Hand-over note after the visit to a supplier of training workshops and repair shops.

They want a bench arbor press, worked by hand through a rack and pinion, to fit and remove bearings, bushes and pins. They would take 1,500 a year.

What it must do:
- Press with 9.81 kN (1 ton) for a pull of no more than 600 N on the lever. Light jobs should go faster than heavy ones.
- Take work up to 150 mm across and 110 mm high, pressed at its centre, and reach down to the surface that the work stands on.
- Support work on both sides of shafts of 15, 17, 20 and 25 mm, with up to 60 mm of shaft hanging below the work.
- Last 80,000 full-force strokes. Apprentices must be able to take up play in the ram's guide without new parts.
- Weigh no more than 15 kg, since one person carries it between benches.
- Survive abuse. Their present presses have cracked through the frame after a fall or an overload. Ours may bend but must not break apart.

It has to fit their benches. Each has two bolt holes, 58 mm apart in a line parallel to the front edge and 200 mm behind it. Some benches have M12 bolts, others M14. The pair is centred 70 mm from the bench's right-hand end, and the space beyond that end is free.

The press stands indoors, among oil, grease and damp hands.

Works cost should stay under €150. We are a steel fabrication and machining shop without a foundry, and we can spend €10,000 at most on tooling for this product.

The designer's answer:

**What the brief comes down to**

The force runs in a loop: down the ram, through work and base, up a column and back to the pinion. Work 150 mm across needs 75 mm from the ram's line to the column, up to 110 mm high. Sizes below are from the press's front edge, its centre line and the bench.

**Getting round the work**

1. *An open C-frame.* A closed frame with two columns is stiffer. Its right column would have to stand more than 75 mm from the ram, past the bench's end at 70 mm and in the lever's way. One column behind the work it is.

2. *Welded S235 plate.* A grey iron casting could carry the load, but it is brittle, which is the customer's complaint, and its pattern would eat into the tooling money. Mild steel bends first. Three stock thicknesses (4.76, 6.35 and 9.53 mm) keep the cost down.

3. *A T-section column.* The web is 9.53 mm thick, with a 96 x 4.76 mm flange along the throat. At the top of the straight part the section is 110 mm deep. The load's bending and pull give about 35 MPa tension in the flange and 43 MPa compression at the back. The web alone would see 87 MPa and stand on a narrow foot. The flange stands 97 mm behind the ram's line, and 87 mm where it curves forward at 110 mm work height.

**A base that shafts can drop into**

4. *A bent channel, 132 mm wide and 52 mm high.* A solid plate as strong would be about 25 mm thick, weigh 7 kg and leave only 41 mm below the work with a 16 mm anvil. The channel leaves 67.5 mm.

5. *Two slot walls under the deck.* They line the slot and close in under the web. The moment at the flange is 9,810 N x 97 mm = 952 N m, which gives about 70 MPa at the base's lower edge. Just ahead of the flange, leaving the walls out would double the stress. A rib under the flange spreads its pull to walls and skirts.

6. *A turning anvil.* It is 116 mm across, with slots of 16, 18, 21 and 30 mm. The widest serves 25 mm shafts and also lets the 25 mm ram through. It is hardened C45.

**One ton from one arm**

7. *Ten teeth of module 2.5.* The torque is 9,810 N x 12.5 mm = 123 N m. With the lever drawn out, the middle of its cap is 294 mm from the axis: 417 N before friction, and an estimated 530 N with it and the brake. Twelve teeth would need about 630 N. A profile shift of 0.4 counters undercut.

8. *Case-hardened 16MnCr5 for ram and pinion.* The tooth load of 10.4 kN over 25 mm, on a flank radius of 4.3 mm, gives about 1,880 MPa. The worst point of contact is estimated at 2,120 MPa, against 2,400 for 100,000 strokes. Module 2 would use up nearly all that margin.

9. *A sliding lever.* Centred, the 350 mm bar sweeps 178 mm and clears the bench, whose top is 247 mm below the axis. Drawn out, it gives full force but must swing past the bench's end. Its plane is 140 mm right of the centre line. At 90 mm the caps would clear the largest work by only 4 mm and the bench by 9 mm, and a hand on them would be caught. The longer pinion shaft leaves 54 and 59 mm, and a fist round the cap needs about 50. That is too close to rely on until it has been tried on a mock-up. A 600 N pull bends the bar to about 425 MPa, so it is quenched and tempered 42CrMo4. A wing screw clamps it.

10. *Two bushes in a welded boss.* With the hand's pull, the far bush takes about 7.5 kN on 20 x 15 mm, or 25 MPa against 60 allowed. The pinion's 31.8 mm tips pass through the 32 mm bush, so the shaft goes in from the lever's side.

**Keeping the ram straight and up**

11. *An adjustable guide, 85 mm long.* Tooth slope pushes the ram forward with 9,810 N x tan 20° = 3.6 kN. The rack also drives 11 mm behind the ram's middle and tips it, which raises the load on the lower front screw to about 4.3 kN. Two front screws act through a hardened wear plate and two side screws through brass tips; locknuts hold them. Their drag also helps to hold the ram up, but fades as the guide wears.

12. *A brake on the pinion shaft.* Ram and drawn-out lever turn the pinion with up to 0.84 N m, which the guide's drag can't be trusted to hold. A disc spring between boss and collar pulls the teeth against their thrust washer with about 950 N. At a friction of 0.1 that gives some 2 N m, so both stay put at any angle. It adds about 7 N to the pull.

**Making 1,500 a year**

- Base: laser cut and bent, with holes clear of the bends. End plates, walls, rib, web, wear plate and labels: laser cut. Bolt sleeves: sawn pipe. Flange: cut and bent to one radius.
- Head: milled. Boss: turned. Both are weldable, and the channel and bush seats are finished after welding.
- Cover: sawn and milled C45, with recess corners to suit a cutter.
- Ram: sawn, milled, rack cut, hardened and ground. Pinion shaft: turned, hobbed, hardened and ground, with run-outs for hob and wheel.
- Lever: sawn and grooved bright bar. Caps: moulded TPE, the one piece that needs a mould.
- Anvil: profile cut, milled, hardened and ground.
- Bought: bushes, thrust washers, disc spring, collar, screws, nuts, washers, anvil pin and wing screw.

**Putting it together**

1. Weld rib, slot walls and ends into the base, then tack in the sleeves that prop the deck under the bench bolts. Face the anvil's seat.
2. Weld head, boss and web, then the flange. Weld this column to the base.
3. Clamp the frame on the anvil's seat, bore it, mill the channel square to that seat, tap and powder coat.
4. Press in the bushes. Insert the greased shaft with its thrust washer. Slip on the disc spring and the second washer, press the collar against them and set its screw.
5. Lay in the ram and bolt on the cover with its wear plate. Set and lock the adjusters.
6. Fit lever, caps and wing screw, then the anvil on its pin, and glue on the two labels.

**Check against the brief**

- 9.81 kN: to be tested. The nominal frame stresses are low, but about 100 MPa is estimated at the slot walls' lower edge, and the throat should open about 0.24 mm.
- 600 N pull: to be tested; estimated at 530 N on the cap of the drawn-out lever.
- Faster light jobs: met, by centring the lever. The middle of its cap then runs at 163 mm from the axis instead of 294, so the same hand travel moves the ram 1.8 times as far.
- Work 150 x 110 mm: met. 137 mm passes under the head, and the ram travels 147 mm to the anvil.
- Shafts: met. The gap is 0.5 mm a side for the three smaller sizes, but 2.5 mm for 25 mm shafts, because the ram shares that slot.
- 60 mm below the work: met, 67.5 mm.
- 80,000 strokes: to be tested.
- Play taken up without new parts: met, by four screws, with 2.7 mm of run at the front and 4.8 mm at the side. But the backlash lets the ram move only 0.25 / (2 x tan 20°) = 0.34 mm toward the pinion. The gap at the channel's floor takes 0.05 mm of that, which leaves 0.29 mm for wear on the rack's crests and that floor; the stroke test must show that this is enough.
- 15 kg: met, about 13 kg.
- Bends but doesn't break: missed so far, since an overload may break a tooth or the anvil before the lever bends. The frame is to be tested by drop and overload.
- Bench holes: met. Holes of 16 mm take M14 bolts, or M12 on large washers, and lie 191 mm behind the press's front edge, which stands 9 mm in from the bench's.
- Indoor use: met as long as the bare and blackened steel is kept oiled; the other steel is coated or plated. The caps need an oil-proof grade of TPE, still to be chosen. Nothing is sealed, so the rack needs regular grease.
- €150 and €10,000: not costed, so both remain open until parts, jigs and mould are priced. Stock plate, bought bushes and a single mould serve them.

Some weak spots remain. One needs a cure before release, which the model that follows still lacks. Nothing limits an overload, so the lever must bend before a tooth or the anvil breaks. With a yield point of 900 MPa, its bar starts to bend for good at about 1,270 N on the cap, but folds only at about 2,160 N, four times the full pull. The bar's strength has to be worked out against theirs and proved in the overload test. There is no ratchet, so the lever may meet the work at an awkward angle. Drawing it out on its other side shifts the grip by half a turn; if trials show that this doesn't allow the full pull, a ratchet must be added. The rack's crests slide on the channel's floor. The press must be bolted down, or a full pull tips it.

design.py (build123d, millimetres) builds the pieces and their assembly, and ends with product, the parts list, where each made piece names the folder of its shop programs. Its other words: bodies: what moves as one, the first standing still; joins: how the copies of a body hold; joints: a tree, each at 0 in the pose drawn; after: joints that move first; holds_by: the pair that keeps a setting, or hand, or load; lifts_off: kept on by its weight, or free to be pulled out; stops: copies that meet at the end of a range; couples: gears, screws, belts and cables; order: each copy with the way it comes from, and how far; show: about six seconds of the product at work; stands: false if it is held, hung or bolted down; mounted: what a wall, door or bench holds; comes_out: pulls right out; yearly: how many are made in a year; spec: the ratings, loads, sizes and flows of such a product.

FILE: design.py
"""Manual rack and pinion arbor press, 1 ton, with a welded steel frame."""

from math import acos, cos, degrees, pi, radians, sin, tan

from build123d import *


# Base
SHEET, WALL_T, PLATE = 4.76, 6.35, 9.53  # 3/16, 1/4 and 3/8 inch stock
BASE_L, BASE_W, BASE_H = 268, 132, 52
BEND_R = 5  # the tightest bend that this sheet takes
SHOULDER_R = BEND_R + SHEET
SKIRT_H = BASE_H - SHEET
END_R, TOE_R = 6, 2
SLOT_W, SLOT_L, SLOT_END_R = 40, 46, 15
WALL_SPLAY, WALL_KNEE, WALL_TAIL = 4.5, 140, 20  # the slot walls close in and taper toward the web's heel
RIB_H, NOTCH_W, SNIPE, FIT_UP = 25, 11, 4, 0.5  # the slot walls are notched over the rib and its beads
BENCH_X, BENCH_PITCH, BENCH_D = 191, 58, 16  # clear ISO 4014 M14 bench bolts, or M12 on ISO 7093 washers
SLEEVE_D, SLEEVE_WALL = 21.3, 2  # DN 15 pipe, clear of the slot wall's bead

# Rack and pinion, ISO 53 profile
MODULE, PRESSURE_ANGLE, GAPS = 2.5, 20, 23
TEETH, SHIFT, BACKLASH = 10, 0.4, 0.25  # shifted against undercut
PITCH = pi * MODULE
PITCH_R = MODULE * TEETH / 2
TIP_R = PITCH_R + MODULE * (1 + SHIFT)
TOOTH_H, ROOT_FILLET = 2.25 * MODULE, 0.3 * MODULE
RAM, RAM_L, RAM_X, RAM_EDGE = 25, 232, 36, 0.5
AXIS_X = RAM_X + RAM / 2 + TIP_R - 2 * MODULE
AXIS_Z = 247

# Head, boss and cover
GUIDE, GUIDE_D = RAM + 0.1, RAM + 0.4  # the adjusters take up the play
HEAD_W, HEAD_H, HEAD_D = 65, 85, 38
HEAD_X = RAM_X + GUIDE / 2 - GUIDE_D
NOSE_X = HEAD_X + HEAD_D
BOSS_D, BOSS_OUT, BOSS_BEVEL = 58, 53, 3
SEAT_D = BOSS_D + 0.3
FLARE_D, FLARE_L, FLARE_LAND = 64, 6, 0.5  # the blend into the head is a turned shoulder that seats the boss
BORE, BUSH_D, BUSH_L = 32, 36, 20  # ISO 3547 bush in an H7 seat
FAR_BORE, FAR_BUSH_D, FAR_BUSH_L = 20, 23, 15  # likewise
BUSH_TIGHT, LEAD_IN = 0.05, 0.8  # each bush sits below the lead-in of its seat
COVER_T, COVER_EDGE = 10, 2
BOLT, BOLT_GRID = 8, (44, 68)
BOLT_L, BOLT_TAP, BOLT_DRILL = 25, 16, 20
BOLT_PLACES = [(at.position.X, at.position.Y) for at in GridLocations(*BOLT_GRID, 2, 2)]
BOLT_CLEAR, WASHER_T = 9, 1.6
FRONT_SCREW, FRONT_SCREW_L, FRONT_PITCH = 8, 20, 36
SIDE_SCREW, SIDE_SCREW_L, SIDE_PITCH, SIDE_X = 6, 30, 46, 9
PAD_D, PAD_L = 4, 1.2  # brass tips of the side adjusters
WEAR_W, WEAR_H, WEAR_T, WEAR_R = 24, 64, 3.04, 5
WEAR_X = RAM_X - RAM / 2 - WEAR_T
RECESS_D, RECESS_PLAY = 3, 0.2
HEX = {6: (10, 4, 5.2), 8: (13, 5.3, 6.8)}  # across flats, ISO 4017 head, ISO 4032 nut
THREAD_PITCH = {6: 1, 8: 1.25}
TAP_DRILL = {6: 5, 8: 6.8}

# Column
THROAT = 97
THROAT_X = RAM_X + THROAT
RIB_X = THROAT_X + (SHEET - PLATE) / 2
FLANGE_W, FLANGE_RISE, FLANGE_R, FLANGE_SWEEP = 96, 94, 57, 78
FLANGE_LIP = (THROAT_X - FLANGE_R * (1 - cos(radians(FLANGE_SWEEP))) - NOSE_X) / sin(radians(FLANGE_SWEEP))
FRAME_H, CROWN_X, CROWN_R, BACK_LEAN = 319, 130.5, 104, 6.5
LIP_SLOT = 7  # under the boss, the flange is welded to the web through this slot
DATA_PLATE, DATA_Z, BADGE_Z, LABEL_X, LABEL_T = (51, 31), 233.5, 260, 158, 0.46
BADGE_FOOT, BADGE_W, BADGE_SIDE, BADGE_H = 25, 31, 12, 15.5

# Pinion shaft, collar and lever
JOURNAL, FAR_JOURNAL = BORE - 0.04, FAR_BORE - 0.04  # f7
SHAFT_OUT, SHAFT_FAR, SHAFT_EDGE = 156, 52, 1
GEAR_D, GEAR_END = 2 * TIP_R - 0.2, 14  # the tips pass through the large bush
NECK_D, NECK_END, NECK_R = 20.5, 35, 2  # run-out for the hob and store for grease
RELIEF_D, RELIEF_W, RELIEF_R = 19, 1.5, 0.5  # run-out for the grinding wheel
THRUST_D, THRUST_T = 28, 2  # DIN 988 washers, between the teeth and the boss and between spring and collar
BORE_STEP = GEAR_END + THRUST_T
SPRING_BORE, SPRING_D, SPRING_T, SPRING_H = 20.4, 40, 1, 1.5  # DIN 2093 C, pressed from 2.3 high to brake the shaft
COLLAR_D, COLLAR_L, COLLAR_EDGE = 32, 14, 0.5  # DIN 705
COLLAR_Y = HEAD_W / 2 + SPRING_H + THRUST_T + COLLAR_L / 2
SET_SCREW, SET_SCREW_L, FLAT_X, FLAT_W = 6, 8, 9, 6.4  # the collar's screw stands on a sunk flat, whose end backs it against the spring
LEVER_D, LEVER_HOLE, LEVER_L, LEVER_Y, LEVER_EDGE = 15.875, 16, 350, 140, 1  # 5/8 inch bright bar, so far out that a hand passes work and bench
CAP_D, CAP_L, CAP_WALL, CAP_GRIP, CAP_DRAFT = 21.5, 30, 2.5, 0.3, 0.6
RING_D, RING_W, RINGS = 14.3, 3, (8, 17)  # grooves that hold the caps, from each end of the lever
WING_SCREW, WING_SCREW_L = 6, 12
WING_SPAN, WING_T, WING_H, WING_HUB, WING_TOP = 32, 9, 12, 14, 11.5
DIMPLE_R, DIMPLE_DEPTH = 9, 1

# Anvil
ANVIL_D, ANVIL_T, ANVIL_X, ANVIL_EDGE = 116, 16, 70, 0.5  # leaves room for the bead at the flange's foot
FACING_D, FACING = ANVIL_D + 1, 0.5  # the anvil's seat is faced after welding
UNDER_EDGE = 1  # clears the rim of that seat and the flange's bead
ANVIL_Z = BASE_H - FACING
ANVIL_SLOTS = [(21, 18), (16, 19), (18, 18), (30, 14)]  # width, and floor from the centre; for shafts of 20, 15, 17 and 25
SLOT_R, HORN_R = 4, 1.5
PIN_D, PIN_L, PIN_DEPTH = 8, 20, 10  # ISO 8741 grooved pin in a drilled H11 hole
PIN_HOLE = 8.5  # its plain half turns loosely in the base

LEVER_TILT, LEVER_OFFSET, ANVIL_TURN = 12, 43, 3
FEED = radians(PITCH_R)  # mm of ram a degree
RAM_Z = AXIS_Z + FEED * LEVER_TILT + 3 * PITCH
TO_ANVIL = RAM_Z - RAM_L / 2 - ANVIL_Z - ANVIL_T
WIDE_SLOT = -90 - ANVIL_TURN  # so turned, the anvil lets the ram through
STOP_ANGLE = 47.8  # so far from the mesh, a tooth tip meets the ram's plain end
UP = AXIS_Z - FEED * STOP_ANGLE - (RAM_Z - (GAPS + 1) * PITCH / 2)
DOWN = UP + 2 * (RAM_Z - AXIS_Z)
NUT_RUN = 5  # from the front locknuts to the cover
NUT_BACK = HEAD_X - COVER_T - NUT_RUN - HEX[FRONT_SCREW][2] - (WEAR_X - FRONT_SCREW_L)
RATED = 9810

ON_TOP = (Align.CENTER, Align.CENTER, Align.MIN)
SIDE = Plane.XZ.location  # z toward the lever
FRONT = Plane(origin=(0, 0, 0), x_dir=(0, -1, 0), z_dir=(-1, 0, 0)).location
REAR = Plane.YZ.location
FAR = Rot(X=-90)


def arch(width, height, radius):
    """Section of the base: a rectangle with round shoulders."""
    with BuildSketch() as section:
        Rectangle(width, height, align=(Align.CENTER, Align.MIN))
        fillet(section.vertices().group_by(Axis.Y)[-1], radius)
    return section.sketch


def ring(bore, outside, length):
    with BuildPart() as tube:
        Cylinder(outside / 2, length, align=ON_TOP)
        Hole(bore / 2)
    return tube.part


def channel():
    """The base as it is bent; the origin lies on the bench under the front edge."""
    with BuildPart() as bent:
        with BuildSketch(Plane.YZ.offset(PLATE)):
            add(arch(BASE_W, BASE_H, SHOULDER_R))
            add(arch(BASE_W - 2 * SHEET, SKIRT_H, BEND_R), mode=Mode.SUBTRACT)
        extrude(amount=BASE_L - 2 * PLATE)
        with BuildSketch() as cuts:
            with Locations((PLATE, 0)):
                Trapezoid(SLOT_W, SLOT_L, 90 - WALL_SPLAY, rotation=-90, align=(Align.CENTER, Align.MIN))
            fillet(cuts.vertices().group_by(Axis.X)[-1], SLOT_END_R)
            with Locations((BENCH_X, 0)), GridLocations(0, BENCH_PITCH, 1, 2):
                Circle(BENCH_D / 2)
            with Locations((ANVIL_X, 0)):
                Circle(PIN_HOLE / 2)
        extrude(amount=BASE_H, mode=Mode.SUBTRACT)
    return bent.part


def make_base():
    with BuildPart() as base:
        add(channel())
        with Locations((ANVIL_X, 0, BASE_H)):
            Hole(FACING_D / 2, FACING)
    return base.part


def make_end_plate():
    with BuildPart() as plate:
        extrude(arch(BASE_W, BASE_H, SHOULDER_R), PLATE)
        rim = plate.edges().group_by(Axis.Z)[-1]
        fillet(rim.sort_by(Axis.Y)[1:], END_R)
    return plate.part


def toe(side):
    """The part of an end plate that lies on one side of the slot."""
    with BuildPart() as plate:
        add(make_end_plate())
        with BuildSketch(Plane.XZ):
            with Locations((side * (SLOT_W + BASE_W) / 2, 0)):
                RectangleRounded(BASE_W, 2 * PLATE, TOE_R)
        extrude(amount=-BASE_H, mode=Mode.INTERSECT)
    return plate.part


def make_left_toe():
    return toe(-1)


def make_right_toe():
    return toe(1)


def make_slot_wall():
    # Lines the slot, and runs on in one piece under the column to the end plate
    length = (BASE_L - 2 * PLATE - WALL_T * sin(radians(WALL_SPLAY))) / cos(radians(WALL_SPLAY))
    with BuildPart() as wall:
        with BuildSketch() as outline:
            Polygon((0, FIT_UP), (WALL_KNEE, FIT_UP), (length, SKIRT_H - WALL_TAIL), (length, SKIRT_H), (0, SKIRT_H), align=None)
            with Locations((RIB_X - PLATE / 2, SKIRT_H)):
                RectangleRounded(NOTCH_W, 2 * (RIB_H + FIT_UP), 2 * FIT_UP, mode=Mode.SUBTRACT)
            chamfer(outline.vertices().group_by(Axis.Y)[-1].sort_by(Axis.X)[1:3], SNIPE)
        extrude(amount=WALL_T)
    return wall.part


def make_rib():
    # Lies under the flange and hands its pull to the slot walls and skirts
    with BuildPart() as rib:
        extrude(arch(BASE_W - 2 * (SHEET + FIT_UP), RIB_H, BEND_R), PLATE)
    return rib.part


def make_bolt_sleeve():
    # Props the deck under a bench bolt
    return ring(SLEEVE_D - 2 * SLEEVE_WALL, SLEEVE_D, SKIRT_H)


def make_web():
    """The origin lies at the foot of the throat."""
    crown = Vector(CROWN_X - THROAT_X, FRAME_H - CROWN_R - BASE_H)
    axis = Vector(AXIS_X - THROAT_X, AXIS_Z - BASE_H)
    nose = NOSE_X - THROAT_X
    wrap = degrees(acos(2 * (nose - axis.X) / BOSS_D))
    with BuildPart() as web:
        with BuildSketch():
            with BuildLine():
                top = CenterArc(crown, CROWN_R, BACK_LEAN, degrees(acos((nose - crown.X) / CROWN_R)) - BACK_LEAN)
                heel = ((top @ 0).X + (top @ 0).Y * tan(radians(BACK_LEAN)), 0)
                foot = Polyline(top @ 0, heel, (SHEET, 0), (SHEET, FLANGE_RISE))
                bend = JernArc(foot @ 1, (0, 1), FLANGE_R + SHEET, FLANGE_SWEEP)
                seat = CenterArc(axis, BOSS_D / 2, wrap, -2 * wrap)
                lip = (nose - (bend @ 1).X) / (bend % 1).X
                Polyline(bend @ 1, bend @ 1 + (bend % 1) * lip, seat @ 1)
                Line(seat @ 0, top @ 1)
            make_face()
        extrude(amount=PLATE, dir=(0, 0, 1))
    return web.part


def make_flange():
    """The origin lies at the foot of the throat."""
    with BuildPart() as flange:
        with BuildLine(Plane.XZ):
            foot = Line((0, 0), (0, FLANGE_RISE))
            bend = CenterArc((-FLANGE_R, FLANGE_RISE), FLANGE_R, 0, FLANGE_SWEEP)
            lip = Line(bend @ 1, bend @ 1 + (bend % 1) * FLANGE_LIP)
        with BuildSketch():
            Rectangle(SHEET, FLANGE_W, align=(Align.MIN, Align.CENTER))
        sweep()
        with BuildSketch(Plane(lip @ 1, x_dir=lip % 1, z_dir=bend @ 1 - bend.arc_center)):
            SlotOverall(2 * (FLANGE_LIP - SHEET), LIP_SLOT)
        extrude(amount=SHEET, mode=Mode.SUBTRACT)
    return flange.part


def make_head():
    """The origin lies in the middle of the cover's seat."""
    with BuildPart() as head:
        Box(HEAD_D, HEAD_W, HEAD_H, align=(Align.MIN, Align.CENTER, Align.CENTER))
        Box(2 * GUIDE_D, GUIDE, HEAD_H, mode=Mode.SUBTRACT)
        with BuildSketch(Plane.XZ), Locations((AXIS_X - HEAD_X + BOSS_D / 2, 0)):
            SlotCenterToCenter(BOSS_D, SEAT_D)
        extrude(amount=HEAD_W / 2, both=True, mode=Mode.SUBTRACT)
        with Locations(FRONT), Locations(BOLT_PLACES):
            Hole(BOLT / 2, BOLT_TAP)
            Hole(TAP_DRILL[BOLT] / 2, BOLT_DRILL)
        with BuildSketch(Plane.XZ), Locations((SIDE_X, 0)), GridLocations(0, SIDE_PITCH, 1, 2):
            Circle(SIDE_SCREW / 2)
        extrude(amount=-HEAD_W / 2, mode=Mode.SUBTRACT)
    return head.part


def make_boss():
    """Holds both bushes, and carries the floor of the ram's channel on; z = 0 is the middle of the ram."""
    with BuildPart() as boss:
        with Locations((0, 0, HEAD_W / 2)):
            Cylinder(FLARE_D / 2, FLARE_LAND, align=ON_TOP)
        with Locations((0, 0, HEAD_W / 2 + FLARE_LAND)):
            Cone(FLARE_D / 2, BOSS_D / 2, FLARE_L, align=ON_TOP)
        Box(FLARE_D, BOSS_D, 2 * BOSS_OUT, align=(Align.MAX, Align.CENTER, Align.CENTER), mode=Mode.INTERSECT)
        with Locations((0, 0, -HEAD_W / 2)):
            Cylinder(BOSS_D / 2, HEAD_W / 2 + BOSS_OUT, align=ON_TOP)
        chamfer(boss.edges().group_by(Axis.Z)[0], BOSS_BEVEL)  # groove for a flush weld
        chamfer(boss.edges().group_by(Axis.Z)[-1], SHAFT_EDGE)
        with Locations((0, 0, BOSS_OUT)):
            CounterSinkHole(BUSH_D / 2, BUSH_D / 2 + LEAD_IN, BOSS_OUT + BORE_STEP, 90)
        with Locations(Pos(Z=-HEAD_W / 2) * Rot(X=180)):
            CounterSinkHole(FAR_BUSH_D / 2, FAR_BUSH_D / 2 + LEAD_IN, HEAD_W, 90)
        with Locations((HEAD_X - AXIS_X, 0)):
            Box(2 * GUIDE_D, BOSS_D, GUIDE, mode=Mode.SUBTRACT)
    return boss.part


def make_cover():
    with BuildPart() as cover:
        Box(HEAD_W, HEAD_H, COVER_T, align=ON_TOP)
        chamfer(cover.edges().filter_by(Axis.Y).group_by(Axis.Z)[-1], COVER_EDGE)
        with Locations(BOLT_PLACES):
            Hole(BOLT_CLEAR / 2)
        with GridLocations(0, FRONT_PITCH, 1, 2):
            Hole(FRONT_SCREW / 2)
        with BuildSketch():
            RectangleRounded(WEAR_W, WEAR_H, WEAR_R)
            offset(amount=RECESS_PLAY)
        extrude(amount=RECESS_D, mode=Mode.SUBTRACT)
    return cover.part


def make_wear_plate():
    with BuildPart() as plate:
        with BuildSketch():
            RectangleRounded(WEAR_W, WEAR_H, WEAR_R)
        extrude(amount=WEAR_T)
    return plate.part


def make_ram():
    mouth = PITCH / 2 + BACKLASH + 2 * MODULE * tan(radians(PRESSURE_ANGLE))
    with BuildSketch() as gap:
        Trapezoid(mouth, TOOTH_H, 90 - PRESSURE_ANGLE, rotation=90, align=(Align.CENTER, Align.MIN))
        fillet(gap.vertices().group_by(Axis.X)[0], ROOT_FILLET)
    with BuildPart() as ram:
        Box(RAM, RAM, RAM_L)
        chamfer(ram.edges(), RAM_EDGE)
        with BuildSketch(Plane.XZ), Locations((RAM / 2, 0)), GridLocations(0, PITCH, 1, GAPS):
            add(gap.sketch)
        extrude(amount=RAM, both=True, mode=Mode.SUBTRACT)
    return ram.part


def tooth_gap():
    """The room between two involute teeth, about the x axis."""
    alpha = radians(PRESSURE_ANGLE)
    base_r, root_r = PITCH_R * cos(alpha), TIP_R - TOOTH_H
    start = (pi / 2 - 2 * SHIFT * tan(alpha)) / TEETH - (tan(alpha) - alpha)
    flank = [Vector(base_r / cos(a), 0).rotate(Axis.Z, degrees(start + tan(a) - a)) for a in map(radians, range(0, 50, 5))]
    with BuildSketch() as gap:
        with BuildLine():
            root = CenterArc((0, 0), root_r, 0, degrees(start) / 3)
            TangentArc(flank[0], root @ 1, tangent=-flank[0])
            Spline(flank)
            Line(flank[-1], (TIP_R + MODULE, 0))
            mirror(about=Plane.XZ)
        make_face()
    return gap.sketch


def make_pinion_shaft():
    """z = 0 is the middle of the teeth; the lever lies along x."""
    steps = [(FAR_JOURNAL, -SHAFT_FAR, -GEAR_END), (GEAR_D, -GEAR_END, GEAR_END), (NECK_D, GEAR_END, NECK_END), (JOURNAL, NECK_END, SHAFT_OUT)]
    with BuildPart() as shaft:
        for d, start, end in steps:
            with Locations((0, 0, start)):
                Cylinder(d / 2, end - start, align=ON_TOP)
        far, gear, _, journal, near = (rims.sort_by(SortBy.RADIUS)[-1] for rims in shaft.edges().filter_by(GeomType.CIRCLE).group_by(Axis.Z))
        chamfer([far, gear, journal, near], SHAFT_EDGE)
        fillet(shaft.edges().filter_by(GeomType.CIRCLE).filter_by(lambda e: e.radius == NECK_D / 2), NECK_R)
        with BuildSketch(Plane.XZ), Locations((RELIEF_D / 2, -GEAR_END)):
            RectangleRounded(RELIEF_W, RELIEF_W, RELIEF_R, align=(Align.MIN, Align.MAX))
        revolve(mode=Mode.SUBTRACT)
        with BuildSketch(), PolarLocations(0, TEETH, 180 / TEETH):
            add(tooth_gap())
        extrude(amount=GEAR_END + NECK_R, both=True, mode=Mode.SUBTRACT)
        with Locations((FLAT_X + FAR_BORE / 2, 0, -COLLAR_Y)):
            Box(FAR_BORE, FAR_BORE, FLAT_W, mode=Mode.SUBTRACT)
        with Locations((0, 0, LEVER_Y)):
            Cylinder(LEVER_HOLE / 2, BORE, rotation=(0, 90, 0), mode=Mode.SUBTRACT)
        with Locations((0, 0, SHAFT_OUT)):
            Hole(WING_SCREW / 2, SHAFT_OUT - LEVER_Y)
    return shaft.part


def make_collar():
    with BuildPart() as collar:
        Cylinder(COLLAR_D / 2, COLLAR_L)
        chamfer(collar.edges().filter_by(GeomType.CIRCLE), COLLAR_EDGE)
        Hole(FAR_BORE / 2)
        Cylinder(SET_SCREW / 2, COLLAR_D, rotation=(0, 90, 0), align=ON_TOP, mode=Mode.SUBTRACT)
    return collar.part


def make_lever():
    with BuildPart() as lever:
        Cylinder(LEVER_D / 2, LEVER_L)
        chamfer(lever.edges().filter_by(GeomType.CIRCLE), LEVER_EDGE)
        with BuildSketch(Plane.XZ), Locations([(RING_D / 2, s * (LEVER_L / 2 - z)) for z in RINGS for s in (1, -1)]):
            Rectangle(CAP_WALL, RING_W, align=(Align.MIN, Align.CENTER))
        revolve(mode=Mode.SUBTRACT)
    return lever.part


def make_cap():
    """Stretched over the lever, whose end lies at z = 0."""
    mouth, bore_r, taper = CAP_WALL - CAP_L, (LEVER_D - CAP_GRIP) / 2, CAP_L * tan(radians(CAP_DRAFT))
    with BuildPart() as cap:
        with BuildSketch(Plane.XZ) as section:
            Polygon((0, 0), (bore_r - taper, 0), (bore_r, mouth), (CAP_D / 2, mouth), (CAP_D / 2 - taper, 0), (bore_r, CAP_WALL), (0, CAP_WALL), align=None)
            fillet(section.vertices().filter_by(lambda v: v.X > 0 and v.Y > mouth), LEVER_EDGE)
            with Locations([(RING_D / 2, -z) for z in RINGS]):
                RectangleRounded(CAP_WALL, RING_W - 0.4, 0.3, align=(Align.MIN, Align.CENTER))
        revolve()
    return cap.part


def anvil_outline():
    with BuildSketch() as outline:
        Circle(ANVIL_D / 2)
        for quarter, (width, floor) in enumerate(ANVIL_SLOTS):
            with Locations(Rot(Z=90 * quarter) * Pos(floor + ANVIL_D / 2, 0)):
                RectangleRounded(ANVIL_D, width, SLOT_R, mode=Mode.SUBTRACT)
        fillet(outline.vertices().sort_by_distance((0, 0, 0))[-8:], HORN_R)
    return outline.sketch


def make_anvil():
    with BuildPart() as anvil:
        extrude(anvil_outline(), ANVIL_T)
        chamfer(anvil.edges().group_by(Axis.Z)[-1], ANVIL_EDGE)
        chamfer(anvil.edges().group_by(Axis.Z)[0], UNDER_EDGE)
        Hole(PIN_D / 2, PIN_DEPTH)
    return anvil.part


def make_data_plate():
    with BuildPart() as plate:
        with BuildSketch():
            RectangleRounded(*DATA_PLATE, 1)
        extrude(amount=LABEL_T)
    return plate.part


def make_badge():
    with BuildPart() as badge:
        with BuildSketch() as shield:
            with BuildLine():
                sides = Polyline((-BADGE_W / 2, BADGE_SIDE), (-BADGE_FOOT / 2, 0), (BADGE_FOOT / 2, 0), (BADGE_W / 2, BADGE_SIDE))
                ThreePointArc(sides @ 1, (0, BADGE_H), sides @ 0)
            make_face()
            fillet(shield.vertices(), 1)
        extrude(amount=LABEL_T)
    return badge.part


def hexagon(flats, height):
    with BuildPart() as blank:
        Cylinder(0.6 * flats, height, align=ON_TOP)
        chamfer(blank.edges().filter_by(GeomType.CIRCLE), 0.11 * flats)
        with BuildSketch():
            RegularPolygon(flats / 2, 6, major_radius=False)
        extrude(amount=height, mode=Mode.INTERSECT)
    return blank.part


def shank(d, length):
    with BuildPart() as rod:
        Cylinder(d / 2, length, align=(Align.CENTER, Align.CENTER, Align.MAX))
        chamfer(rod.edges().sort_by(Axis.Z)[0], 0.6)
    return rod.part


def make_bolt(d, length):
    with BuildPart() as bolt:
        add(hexagon(*HEX[d][:2]))
        add(shank(d, length))
    return bolt.part


def make_nut(d):
    with BuildPart() as nut:
        add(hexagon(HEX[d][0], HEX[d][2]))
        Hole(d / 2)
    return nut.part


def make_washer():
    return ring(BOLT + 0.4, 2 * BOLT, WASHER_T)


def make_thrust_washer():
    return ring(FAR_BORE + 0.1, THRUST_D, THRUST_T)


def make_disc_spring():
    """As pressed between boss and washer; its outer rim stands on z = 0."""
    with BuildPart() as spring:
        with BuildSketch(Plane.XZ):
            Polygon((SPRING_BORE / 2, SPRING_H - SPRING_T), (SPRING_D / 2, 0), (SPRING_D / 2, SPRING_T), (SPRING_BORE / 2, SPRING_H), align=None)
        revolve()
    return spring.part


def make_large_bush():
    return ring(BORE, BUSH_D + BUSH_TIGHT, BUSH_L)


def make_far_bush():
    return ring(FAR_BORE, FAR_BUSH_D + BUSH_TIGHT, FAR_BUSH_L)


def make_set_screw(d, length):
    with BuildPart() as screw:
        add(shank(d, length))
        with BuildSketch():
            RegularPolygon(d / 4, 6, major_radius=False)
        extrude(amount=-d / 2, mode=Mode.SUBTRACT)
    return screw.part


def make_side_adjuster():
    with BuildPart() as screw:
        add(make_set_screw(SIDE_SCREW, SIDE_SCREW_L - PAD_L))
        with Locations((0, 0, -SIDE_SCREW_L)):
            Cylinder(PAD_D / 2, PAD_L, align=ON_TOP)
    return screw.part


def make_wing_screw():
    with BuildPart() as screw:
        with BuildSketch():
            SlotOverall(WING_SPAN, WING_T)
        extrude(amount=WING_H, taper=5)
        Cone(WING_HUB / 2, WING_TOP / 2, WING_H, align=ON_TOP)
        fillet(screw.edges().group_by(Axis.Z)[-1], 1)
        with Locations((0, 0, WING_H + DIMPLE_R - DIMPLE_DEPTH)):
            Sphere(DIMPLE_R, mode=Mode.SUBTRACT)
        add(shank(WING_SCREW, WING_SCREW_L))
    return screw.part


def make_anvil_pin():
    # Three ridges on the upper half swell it to 8.25 and bite into the anvil; drawn plain
    with BuildPart() as pin:
        Cylinder(PIN_D / 2, PIN_L, align=ON_TOP)
        chamfer(pin.edges().filter_by(GeomType.CIRCLE), 0.8)
    return pin.part


if __name__ == "__main__":
    boss = Pos(AXIS_X, 0, AXIS_Z) * SIDE
    shaft = boss * Rot(Z=-LEVER_TILT)
    lever = shaft * Pos(LEVER_OFFSET, 0, LEVER_Y) * Rot(Y=90)
    collar = shaft * Pos(Z=-COLLAR_Y)
    walls = [Pos(PLATE, s * SLOT_W / 2) * Rot(Z=-s * WALL_SPLAY) * Pos(Y=y) * SIDE for s, y in ((-1, 0), (1, WALL_T))]
    cover = Pos(HEAD_X, 0, AXIS_Z) * FRONT
    bolts = [cover * Pos(x, y, COVER_T) for x, y in BOLT_PLACES]
    front = [Pos(Z=AXIS_Z + s * FRONT_PITCH / 2) * FRONT for s in (1, -1)]
    side = [Pos(HEAD_X + SIDE_X, 0, AXIS_Z + s * SIDE_PITCH / 2) * FAR for s in (1, -1)]
    assembly = Compound(children=[
        Location() * make_base(),  # Base-1
        Pos(BASE_L - PLATE, 0, 0) * REAR * make_end_plate(),  # End plate-1
        Pos(PLATE, 0, 0) * FRONT * make_left_toe(),  # Left toe-1
        Pos(PLATE, 0, 0) * FRONT * make_right_toe(),  # Right toe-1
        *[at * make_slot_wall() for at in walls],  # Slot wall
        Pos(RIB_X, 0, SKIRT_H - RIB_H) * REAR * make_rib(),  # Rib-1
        *[Pos(BENCH_X, s * BENCH_PITCH / 2, 0) * make_bolt_sleeve() for s in (-1, 1)],  # Bolt sleeve
        Pos(THROAT_X, PLATE / 2, BASE_H) * SIDE * make_web(),  # Web-1
        Pos(THROAT_X, 0, BASE_H) * make_flange(),  # Flange-1
        Pos(HEAD_X, 0, AXIS_Z) * make_head(),  # Head-1
        boss * make_boss(),  # Boss-1
        boss * Pos(Z=BOSS_OUT - LEAD_IN - BUSH_L) * make_large_bush(),  # Large bush-1
        boss * Pos(Z=LEAD_IN - HEAD_W / 2) * make_far_bush(),  # Far bush-1
        Pos(RAM_X, 0, RAM_Z) * make_ram(),  # Ram-1
        shaft * make_pinion_shaft(),  # Pinion shaft-1
        *[shaft * Pos(Z=z) * make_thrust_washer() for z in (-BORE_STEP, COLLAR_L / 2 - COLLAR_Y)],  # Thrust washer
        shaft * Pos(Z=-HEAD_W / 2) * Rot(X=180) * make_disc_spring(),  # Disc spring-1
        collar * make_collar(),  # Collar-1
        collar * REAR * Pos(Z=FLAT_X + SET_SCREW_L) * make_set_screw(SET_SCREW, SET_SCREW_L),  # Set screw-1
        cover * make_cover(),  # Cover-1
        Pos(WEAR_X, 0, AXIS_Z) * REAR * make_wear_plate(),  # Wear plate-1
        *[at * make_washer() for at in bolts],  # Washer
        *[at * Pos(Z=WASHER_T) * make_bolt(BOLT, BOLT_L) for at in bolts],  # Cover bolt
        *[Pos(X=WEAR_X - FRONT_SCREW_L) * at * make_bolt(FRONT_SCREW, FRONT_SCREW_L) for at in front],  # Front adjuster
        *[Pos(X=HEAD_X - COVER_T - NUT_RUN) * at * make_nut(FRONT_SCREW) for at in front],  # Front locknut
        *[at * Pos(Z=RAM / 2 + SIDE_SCREW_L) * make_side_adjuster() for at in side],  # Side adjuster
        *[at * Pos(Z=HEAD_W / 2) * make_nut(SIDE_SCREW) for at in side],  # Side locknut
        lever * make_lever(),  # Lever-1
        *[lever * Rot(X=a) * Pos(Z=LEVER_L / 2) * make_cap() for a in (0, 180)],  # Cap
        shaft * Pos(Z=LEVER_Y + LEVER_D / 2 + WING_SCREW_L) * make_wing_screw(),  # Wing screw-1
        Pos(ANVIL_X, 0, ANVIL_Z) * Rot(Z=ANVIL_TURN) * make_anvil(),  # Anvil-1
        Pos(ANVIL_X, 0, ANVIL_Z + PIN_DEPTH - PIN_L) * make_anvil_pin(),  # Anvil pin-1
        Pos(LABEL_X, -PLATE / 2, DATA_Z) * SIDE * make_data_plate(),  # Data plate-1
        Pos(LABEL_X, -PLATE / 2, BADGE_Z) * SIDE * make_badge(),  # Badge-1
    ])

PAINTED = {"material": "mild steel S235", "finish": "#0a22b4 paint"}  # powder coat
ALONG_LEVER = Vector(1, 0, 0).rotate(Axis.Y, LEVER_TILT)
LEVER_AT = [AXIS_X, -LEVER_Y, AXIS_Z]
LEVER_RUN = LEVER_L / 2 + CAP_WALL - CAP_L - JOURNAL / 2
SLACK, LOCKED = (360 * run / THREAD_PITCH[FRONT_SCREW] for run in (-NUT_BACK, NUT_RUN))

product = {
    "name": "Arbor press, 1 ton",
    "yearly": 1500,
    "pieces": {
        "Base": {"folder": "base", **PAINTED},
        "End plate": {"folder": "end_plate", **PAINTED},
        "Left toe": {"folder": "left_toe", **PAINTED},
        "Right toe": {"folder": "right_toe", **PAINTED},
        "Slot wall": {"folder": "slot_wall", **PAINTED},
        "Rib": {"folder": "rib", **PAINTED},
        "Bolt sleeve": {"folder": "bolt_sleeve", **PAINTED},
        "Web": {"folder": "web", **PAINTED},
        "Flange": {"folder": "flange", **PAINTED},
        "Head": {"folder": "head", **PAINTED, "threads": [
            {"male": False, "d": SIDE_SCREW, "pitch": THREAD_PITCH[SIDE_SCREW], "from": [SIDE_X, HEAD_W / 2, z], "to": [SIDE_X, GUIDE / 2, z]}
            for z in (SIDE_PITCH / 2, -SIDE_PITCH / 2)]},
        "Boss": {"folder": "boss", **PAINTED},
        "Cover": {"folder": "cover", **PAINTED, "material": "steel C45", "threads": [
            {"male": False, "d": FRONT_SCREW, "pitch": THREAD_PITCH[FRONT_SCREW], "from": [0, y, COVER_T], "to": [0, y, RECESS_D]}
            for y in (FRONT_PITCH / 2, -FRONT_PITCH / 2)]},
        "Wear plate": {"folder": "wear_plate", "material": "spring steel", "finish": "steel"},  # strip that is sold hardened
        "Ram": {"folder": "ram", "material": "case-hardening steel 16MnCr5", "finish": "steel"},
        "Pinion shaft": {"folder": "pinion_shaft", "material": "case-hardening steel 16MnCr5", "finish": "nickel"},
        "Lever": {"folder": "lever", "material": "alloy steel 42CrMo4", "finish": "nickel"},  # bar that is sold quenched and tempered
        "Cap": {"folder": "cap", "material": "TPE", "finish": "black plastic"},
        "Anvil": {"folder": "anvil", "material": "steel C45", "finish": "blackened steel"},
        "Data plate": {"folder": "data_plate", "material": "aluminium 5052-H32", "finish": "aluminium"},
        "Badge": {"folder": "badge", "material": "aluminium 5052-H32", "finish": "aluminium"},
        "Large bush": {"bought": "ISO 3547 wrapped bush 32x36x20, PTFE-lined", "material": "steel", "finish": "blackened steel", "grams": 31},
        "Far bush": {"bought": "ISO 3547 wrapped bush 20x23x15, PTFE-lined", "material": "steel", "finish": "blackened steel", "grams": 11},
        "Thrust washer": {"bought": "DIN 988 hardened support washer 20x28x2", "material": "spring steel", "finish": "steel", "grams": 5},
        "Disc spring": {"bought": "DIN 2093 C disc spring 40x20.4x1", "material": "spring steel", "finish": "blackened steel", "grams": 7},
        "Collar": {"bought": "DIN 705 A shaft collar 20x32x14", "material": "steel", "finish": "blackened steel", "grams": 52,
                   "threads": [{"male": False, "d": SET_SCREW, "pitch": THREAD_PITCH[SET_SCREW], "from": [COLLAR_D / 2, 0, 0], "to": [FAR_BORE / 2, 0, 0]}]},
        "Cover bolt": {"bought": "ISO4017 M8x25", "finish": "blackened steel"},
        "Washer": {"bought": "ISO7089 M8", "finish": "blackened steel"},
        "Front adjuster": {"bought": "ISO4017 M8x20", "finish": "blackened steel"},
        "Front locknut": {"bought": "ISO4032 M8", "finish": "blackened steel"},
        "Side adjuster": {"bought": "socket set screw M6x30 with a brass tip", "material": "steel", "finish": "blackened steel", "grams": 5,
                          "threads": [{"male": True, "d": SIDE_SCREW, "pitch": THREAD_PITCH[SIDE_SCREW], "from": [0, 0, 0], "to": [0, 0, PAD_L - SIDE_SCREW_L]}]},
        "Side locknut": {"bought": "ISO4032 M6", "finish": "blackened steel"},
        "Set screw": {"bought": "ISO4026 M6x8", "finish": "blackened steel"},  # set with thread locker
        "Anvil pin": {"bought": "ISO 8741 half-length grooved pin 8x20", "material": "steel", "finish": "steel", "grams": 8},
        # Only the stud is steel, the wings are polyamide
        "Wing screw": {"bought": "wing screw M6x12, steel stud with a 32 mm plastic head", "material": "steel", "finish": "black plastic", "grams": 8,
                       "threads": [{"male": True, "d": WING_SCREW, "pitch": THREAD_PITCH[WING_SCREW], "from": [0, 0, 0], "to": [0, 0, -WING_SCREW_L]}]},
    },
    "bodies": {
        "frame": ["Base-1"],
        "pinion": ["Pinion shaft-1", "Thrust washer-1", "Disc spring-1", "Thrust washer-2", "Collar-1", "Set screw-1"],
        "ram": ["Ram-1"],
        "lever": ["Lever-1", "Cap-1", "Cap-2"],
        "wing screw": ["Wing screw-1"],
        "anvil": ["Anvil-1", "Anvil pin-1"],
        "upper locknut": ["Front locknut-1"],
        "lower locknut": ["Front locknut-2"],
    },
    "joins": [
        # MIG fillets: 4 mm on both sides of web, flange and rib, 5 mm on the slot walls and round the boss;
        # ground flush on the base's outside and the boss's far end. The beads aren't drawn
        *[[copy, "Base-1", "weld"] for copy in ("Rib-1", "Slot wall-1", "Slot wall-2", "End plate-1", "Left toe-1", "Right toe-1",
                                                "Bolt sleeve-1", "Bolt sleeve-2", "Web-1", "Flange-1")],
        *[[copy, "Web-1", "weld"] for copy in ("Flange-1", "Boss-1", "Head-1")],
        *[["Slot wall-1", copy, "weld"] for copy in ("Right toe-1", "Rib-1", "End plate-1")],
        *[["Slot wall-2", copy, "weld"] for copy in ("Left toe-1", "Rib-1", "End plate-1")],
        ["Boss-1", "Head-1", "weld"], ["Flange-1", "Head-1", "weld"],
        ["Large bush-1", "Boss-1", "press"], ["Far bush-1", "Boss-1", "press"],
        ["Cap-1", "Lever-1", "snap"], ["Cap-2", "Lever-1", "snap"], ["Anvil pin-1", "Anvil-1", "press"],
        ["Data plate-1", "Web-1", "glue"], ["Badge-1", "Web-1", "glue"],
    ],
    "joints": [
        # The ram runs at any setting of the anvil: the narrow slots stop it at TO_ANVIL, the wide one lets it reach the rack's end
        {"name": "pinion", "type": "hinge", "on": "frame", "moves": "pinion", "at": [AXIS_X, 0, AXIS_Z], "axis": [0, -1, 0],
         "range": [-UP / FEED, DOWN / FEED], "after": {"anvil": WIDE_SLOT}, "holds_by": ["Thrust washer-1", "Boss-1"]},
        {"name": "ram", "type": "slide", "on": "frame", "moves": "ram", "at": [RAM_X, 0, AXIS_Z], "axis": [0, 0, -1],
         "range": [-UP, DOWN], "after": {"anvil": WIDE_SLOT}, "holds_by": ["Wear plate-1", "Ram-1"]},
        {"name": "clamp", "type": "screw", "on": "pinion", "moves": "wing screw", "at": LEVER_AT, "axis": [0, -1, 0],
         "pitch": THREAD_PITCH[WING_SCREW], "range": [0, 360 * WING_SCREW_L / THREAD_PITCH[WING_SCREW]], "comes_out": True},
        # The slack lever also rolls in its hole; drawn right out, it swings full circle only over the bench's edge
        {"name": "reach", "type": "slide", "on": "pinion", "moves": "lever", "at": LEVER_AT, "axis": ALONG_LEVER,
         "range": [-LEVER_RUN - LEVER_OFFSET, LEVER_RUN - LEVER_OFFSET], "after": {"clamp": 180}, "holds_by": ["Wing screw-1", "Lever-1"]},
        {"name": "anvil", "type": "hinge", "on": "frame", "moves": "anvil", "at": [ANVIL_X, 0, BASE_H], "axis": [0, 0, 1], "lifts_off": True},
        # The front locknuts stand backed off for setting the guide, and run down onto the cover to lock it
        *[{"name": nut, "type": "screw", "on": "frame", "moves": nut, "at": [HEAD_X - COVER_T, 0, AXIS_Z + s * FRONT_PITCH / 2], "axis": [1, 0, 0],
           "pitch": THREAD_PITCH[FRONT_SCREW], "range": [SLACK, LOCKED]} for nut, s in (("upper locknut", 1), ("lower locknut", -1))],
    ],
    "couples": [{"follows": "ram", "drive": "pinion", "ratio": FEED, "between": ["Ram-1", "Pinion shaft-1"]}],
    "stops": [
        {"joint": "pinion", "at": DOWN / FEED, "between": ["Ram-1", "Pinion shaft-1"]},
        {"joint": "pinion", "at": -UP / FEED, "between": ["Ram-1", "Pinion shaft-1"]},
        {"joint": "reach", "at": -LEVER_RUN - LEVER_OFFSET, "between": ["Cap-1", "Pinion shaft-1"]},
        {"joint": "reach", "at": LEVER_RUN - LEVER_OFFSET, "between": ["Cap-2", "Pinion shaft-1"]},
        {"joint": "clamp", "at": 0, "between": ["Wing screw-1", "Lever-1"]},
        {"joint": "upper locknut", "at": SLACK, "between": ["Front locknut-1", "Front adjuster-1"]},
        {"joint": "upper locknut", "at": LOCKED, "between": ["Front locknut-1", "Cover-1"]},
        {"joint": "lower locknut", "at": SLACK, "between": ["Front locknut-2", "Front adjuster-2"]},
        {"joint": "lower locknut", "at": LOCKED, "between": ["Front locknut-2", "Cover-1"]},
    ],
    "order": [
        {"put": ["Base-1"]},
        {"put": ["Rib-1"], "from": [0, 0, -1], "travel": 60},
        # Each slot wall is welded to deck and rib from its outer side, and from inside along the slot
        {"put": ["Slot wall-1", "Slot wall-2"], "from": [0, 0, -1], "travel": 60},
        {"put": ["Left toe-1", "Right toe-1"], "from": [-1, 0, 0], "travel": 30},
        {"put": ["End plate-1"], "from": [1, 0, 0], "travel": 30},
        # The sleeves only bear thrust: they go in when those seams are done, and are tacked in front and behind
        {"put": ["Bolt sleeve-1", "Bolt sleeve-2"], "from": [0, 0, -1], "travel": 60},
        # The anvil's seat is now faced on the welded foot.
        # Head, boss and web are tacked, and welded out before the flange covers their seams; its lip is welded from beneath
        {"group": "column", "steps": [
            {"put": ["Head-1"]},
            {"put": ["Boss-1"], "from": [1, 0, 0], "travel": 50},
            {"put": ["Web-1"], "from": [1, 0, 0], "travel": 50},
            {"put": ["Flange-1"], "from": [0, 0, -1], "travel": 170}]},
        # The flange's foot is welded all round
        {"put": ["@column"], "from": [0, 0, 1], "travel": 30},
        # Clamped on the anvil's seat, the frame is now bored, milled square to that seat and tapped, and then coated
        {"put": ["Far bush-1"], "from": [0, 1, 0], "travel": 30},
        {"put": ["Large bush-1"], "from": [0, -1, 0], "travel": 30},
        # Teeth, neck, rack and guide are packed with NLGI 2 grease
        {"group": "shaft", "steps": [{"put": ["Pinion shaft-1"]}, {"put": ["Thrust washer-1"], "from": [0, 1, 0], "travel": 40}]},
        {"put": ["@shaft"], "from": [0, -1, 0], "travel": 110},
        {"put": ["Disc spring-1"], "from": [0, 1, 0], "travel": 30},
        {"put": ["Thrust washer-2"], "from": [0, 1, 0], "travel": 30},
        # The collar is pressed against the spring until its screw finds the flat
        {"put": ["Collar-1"], "from": [0, 1, 0], "travel": 30},
        {"put": ["Set screw-1"], "from": ALONG_LEVER, "travel": 20},
        {"put": ["Ram-1"], "from": [-1, 0, 0], "travel": 40},
        {"group": "cover", "steps": [{"put": ["Cover-1"]}, {"put": ["Wear plate-1"], "from": [1, 0, 0], "travel": 10}]},
        {"put": ["@cover"], "from": [-1, 0, 0], "travel": 30},
        {"put": [f"Washer-{n}" for n in range(1, 5)], "from": [-1, 0, 0], "travel": 10},
        {"put": [f"Cover bolt-{n}" for n in range(1, 5)], "from": [-1, 0, 0], "travel": 35},
        *[step for where, way in (("Front", Vector(-1, 0, 0)), ("Side", Vector(0, 1, 0))) for n in (1, 2) for step in (
            {"group": f"{where} {n}", "steps": [{"put": [f"{where} adjuster-{n}"]}, {"put": [f"{where} locknut-{n}"], "from": -way, "travel": 35}]},
            {"put": [f"@{where} {n}"], "from": way, "travel": 35})],
        {"put": ["Lever-1"], "from": ALONG_LEVER, "travel": 170},
        {"put": ["Cap-1"], "from": ALONG_LEVER, "travel": 40},
        {"put": ["Cap-2"], "from": -ALONG_LEVER, "travel": 40},
        {"put": ["Wing screw-1"], "from": [0, -1, 0], "travel": 20},
        {"group": "anvil", "steps": [{"put": ["Anvil-1"]}, {"put": ["Anvil pin-1"], "from": [0, 0, -1], "travel": 20}]},
        {"put": ["@anvil"], "from": [0, 0, 1], "travel": 20},
        {"put": ["Data plate-1", "Badge-1"], "from": [0, -1, 0], "travel": 20},
    ],
    "show": [
        {"move": {"upper locknut": LOCKED, "lower locknut": LOCKED, "anvil": 90 - ANVIL_TURN, "clamp": 180}, "seconds": 1},
        {"move": {"reach": -100}, "seconds": 0.6},
        {"move": {"clamp": 0}, "seconds": 0.4},
        {"move": {"pinion": TO_ANVIL / FEED}, "seconds": 2.5},
        {"move": {"pinion": 0}, "seconds": 2},
    ],
    "stands": False,  # it stands by itself, but must be bolted down to press
    "mounted": ["Base-1"],
    "spec": {
        "size": [None, 238, None],
        "grams": 13000,
        "mates": [["Base-1", f"holes {BENCH_PITCH}"]],  # two bench holes, to no standard pattern
        # The travel is from the top stop to the anvil; work 137 high passes under the head.
        "work": [{"drive": "pinion", "by": "arm", "out": "ram", "travel": 147, "newtons": RATED}],
        "loads": [{"on": "Anvil-1", "newtons": RATED, "way": [0, 0, -1], "at": [RAM_X, 0, ANVIL_Z + ANVIL_T]},
                  {"on": "Ram-1", "newtons": RATED, "way": [0, 0, 1], "at": [RAM_X, 0, RAM_Z - RAM_L / 2]},
                  {"joint": "pinion", "newton_metres": RATED * PITCH_R / 1000}],
    },
}
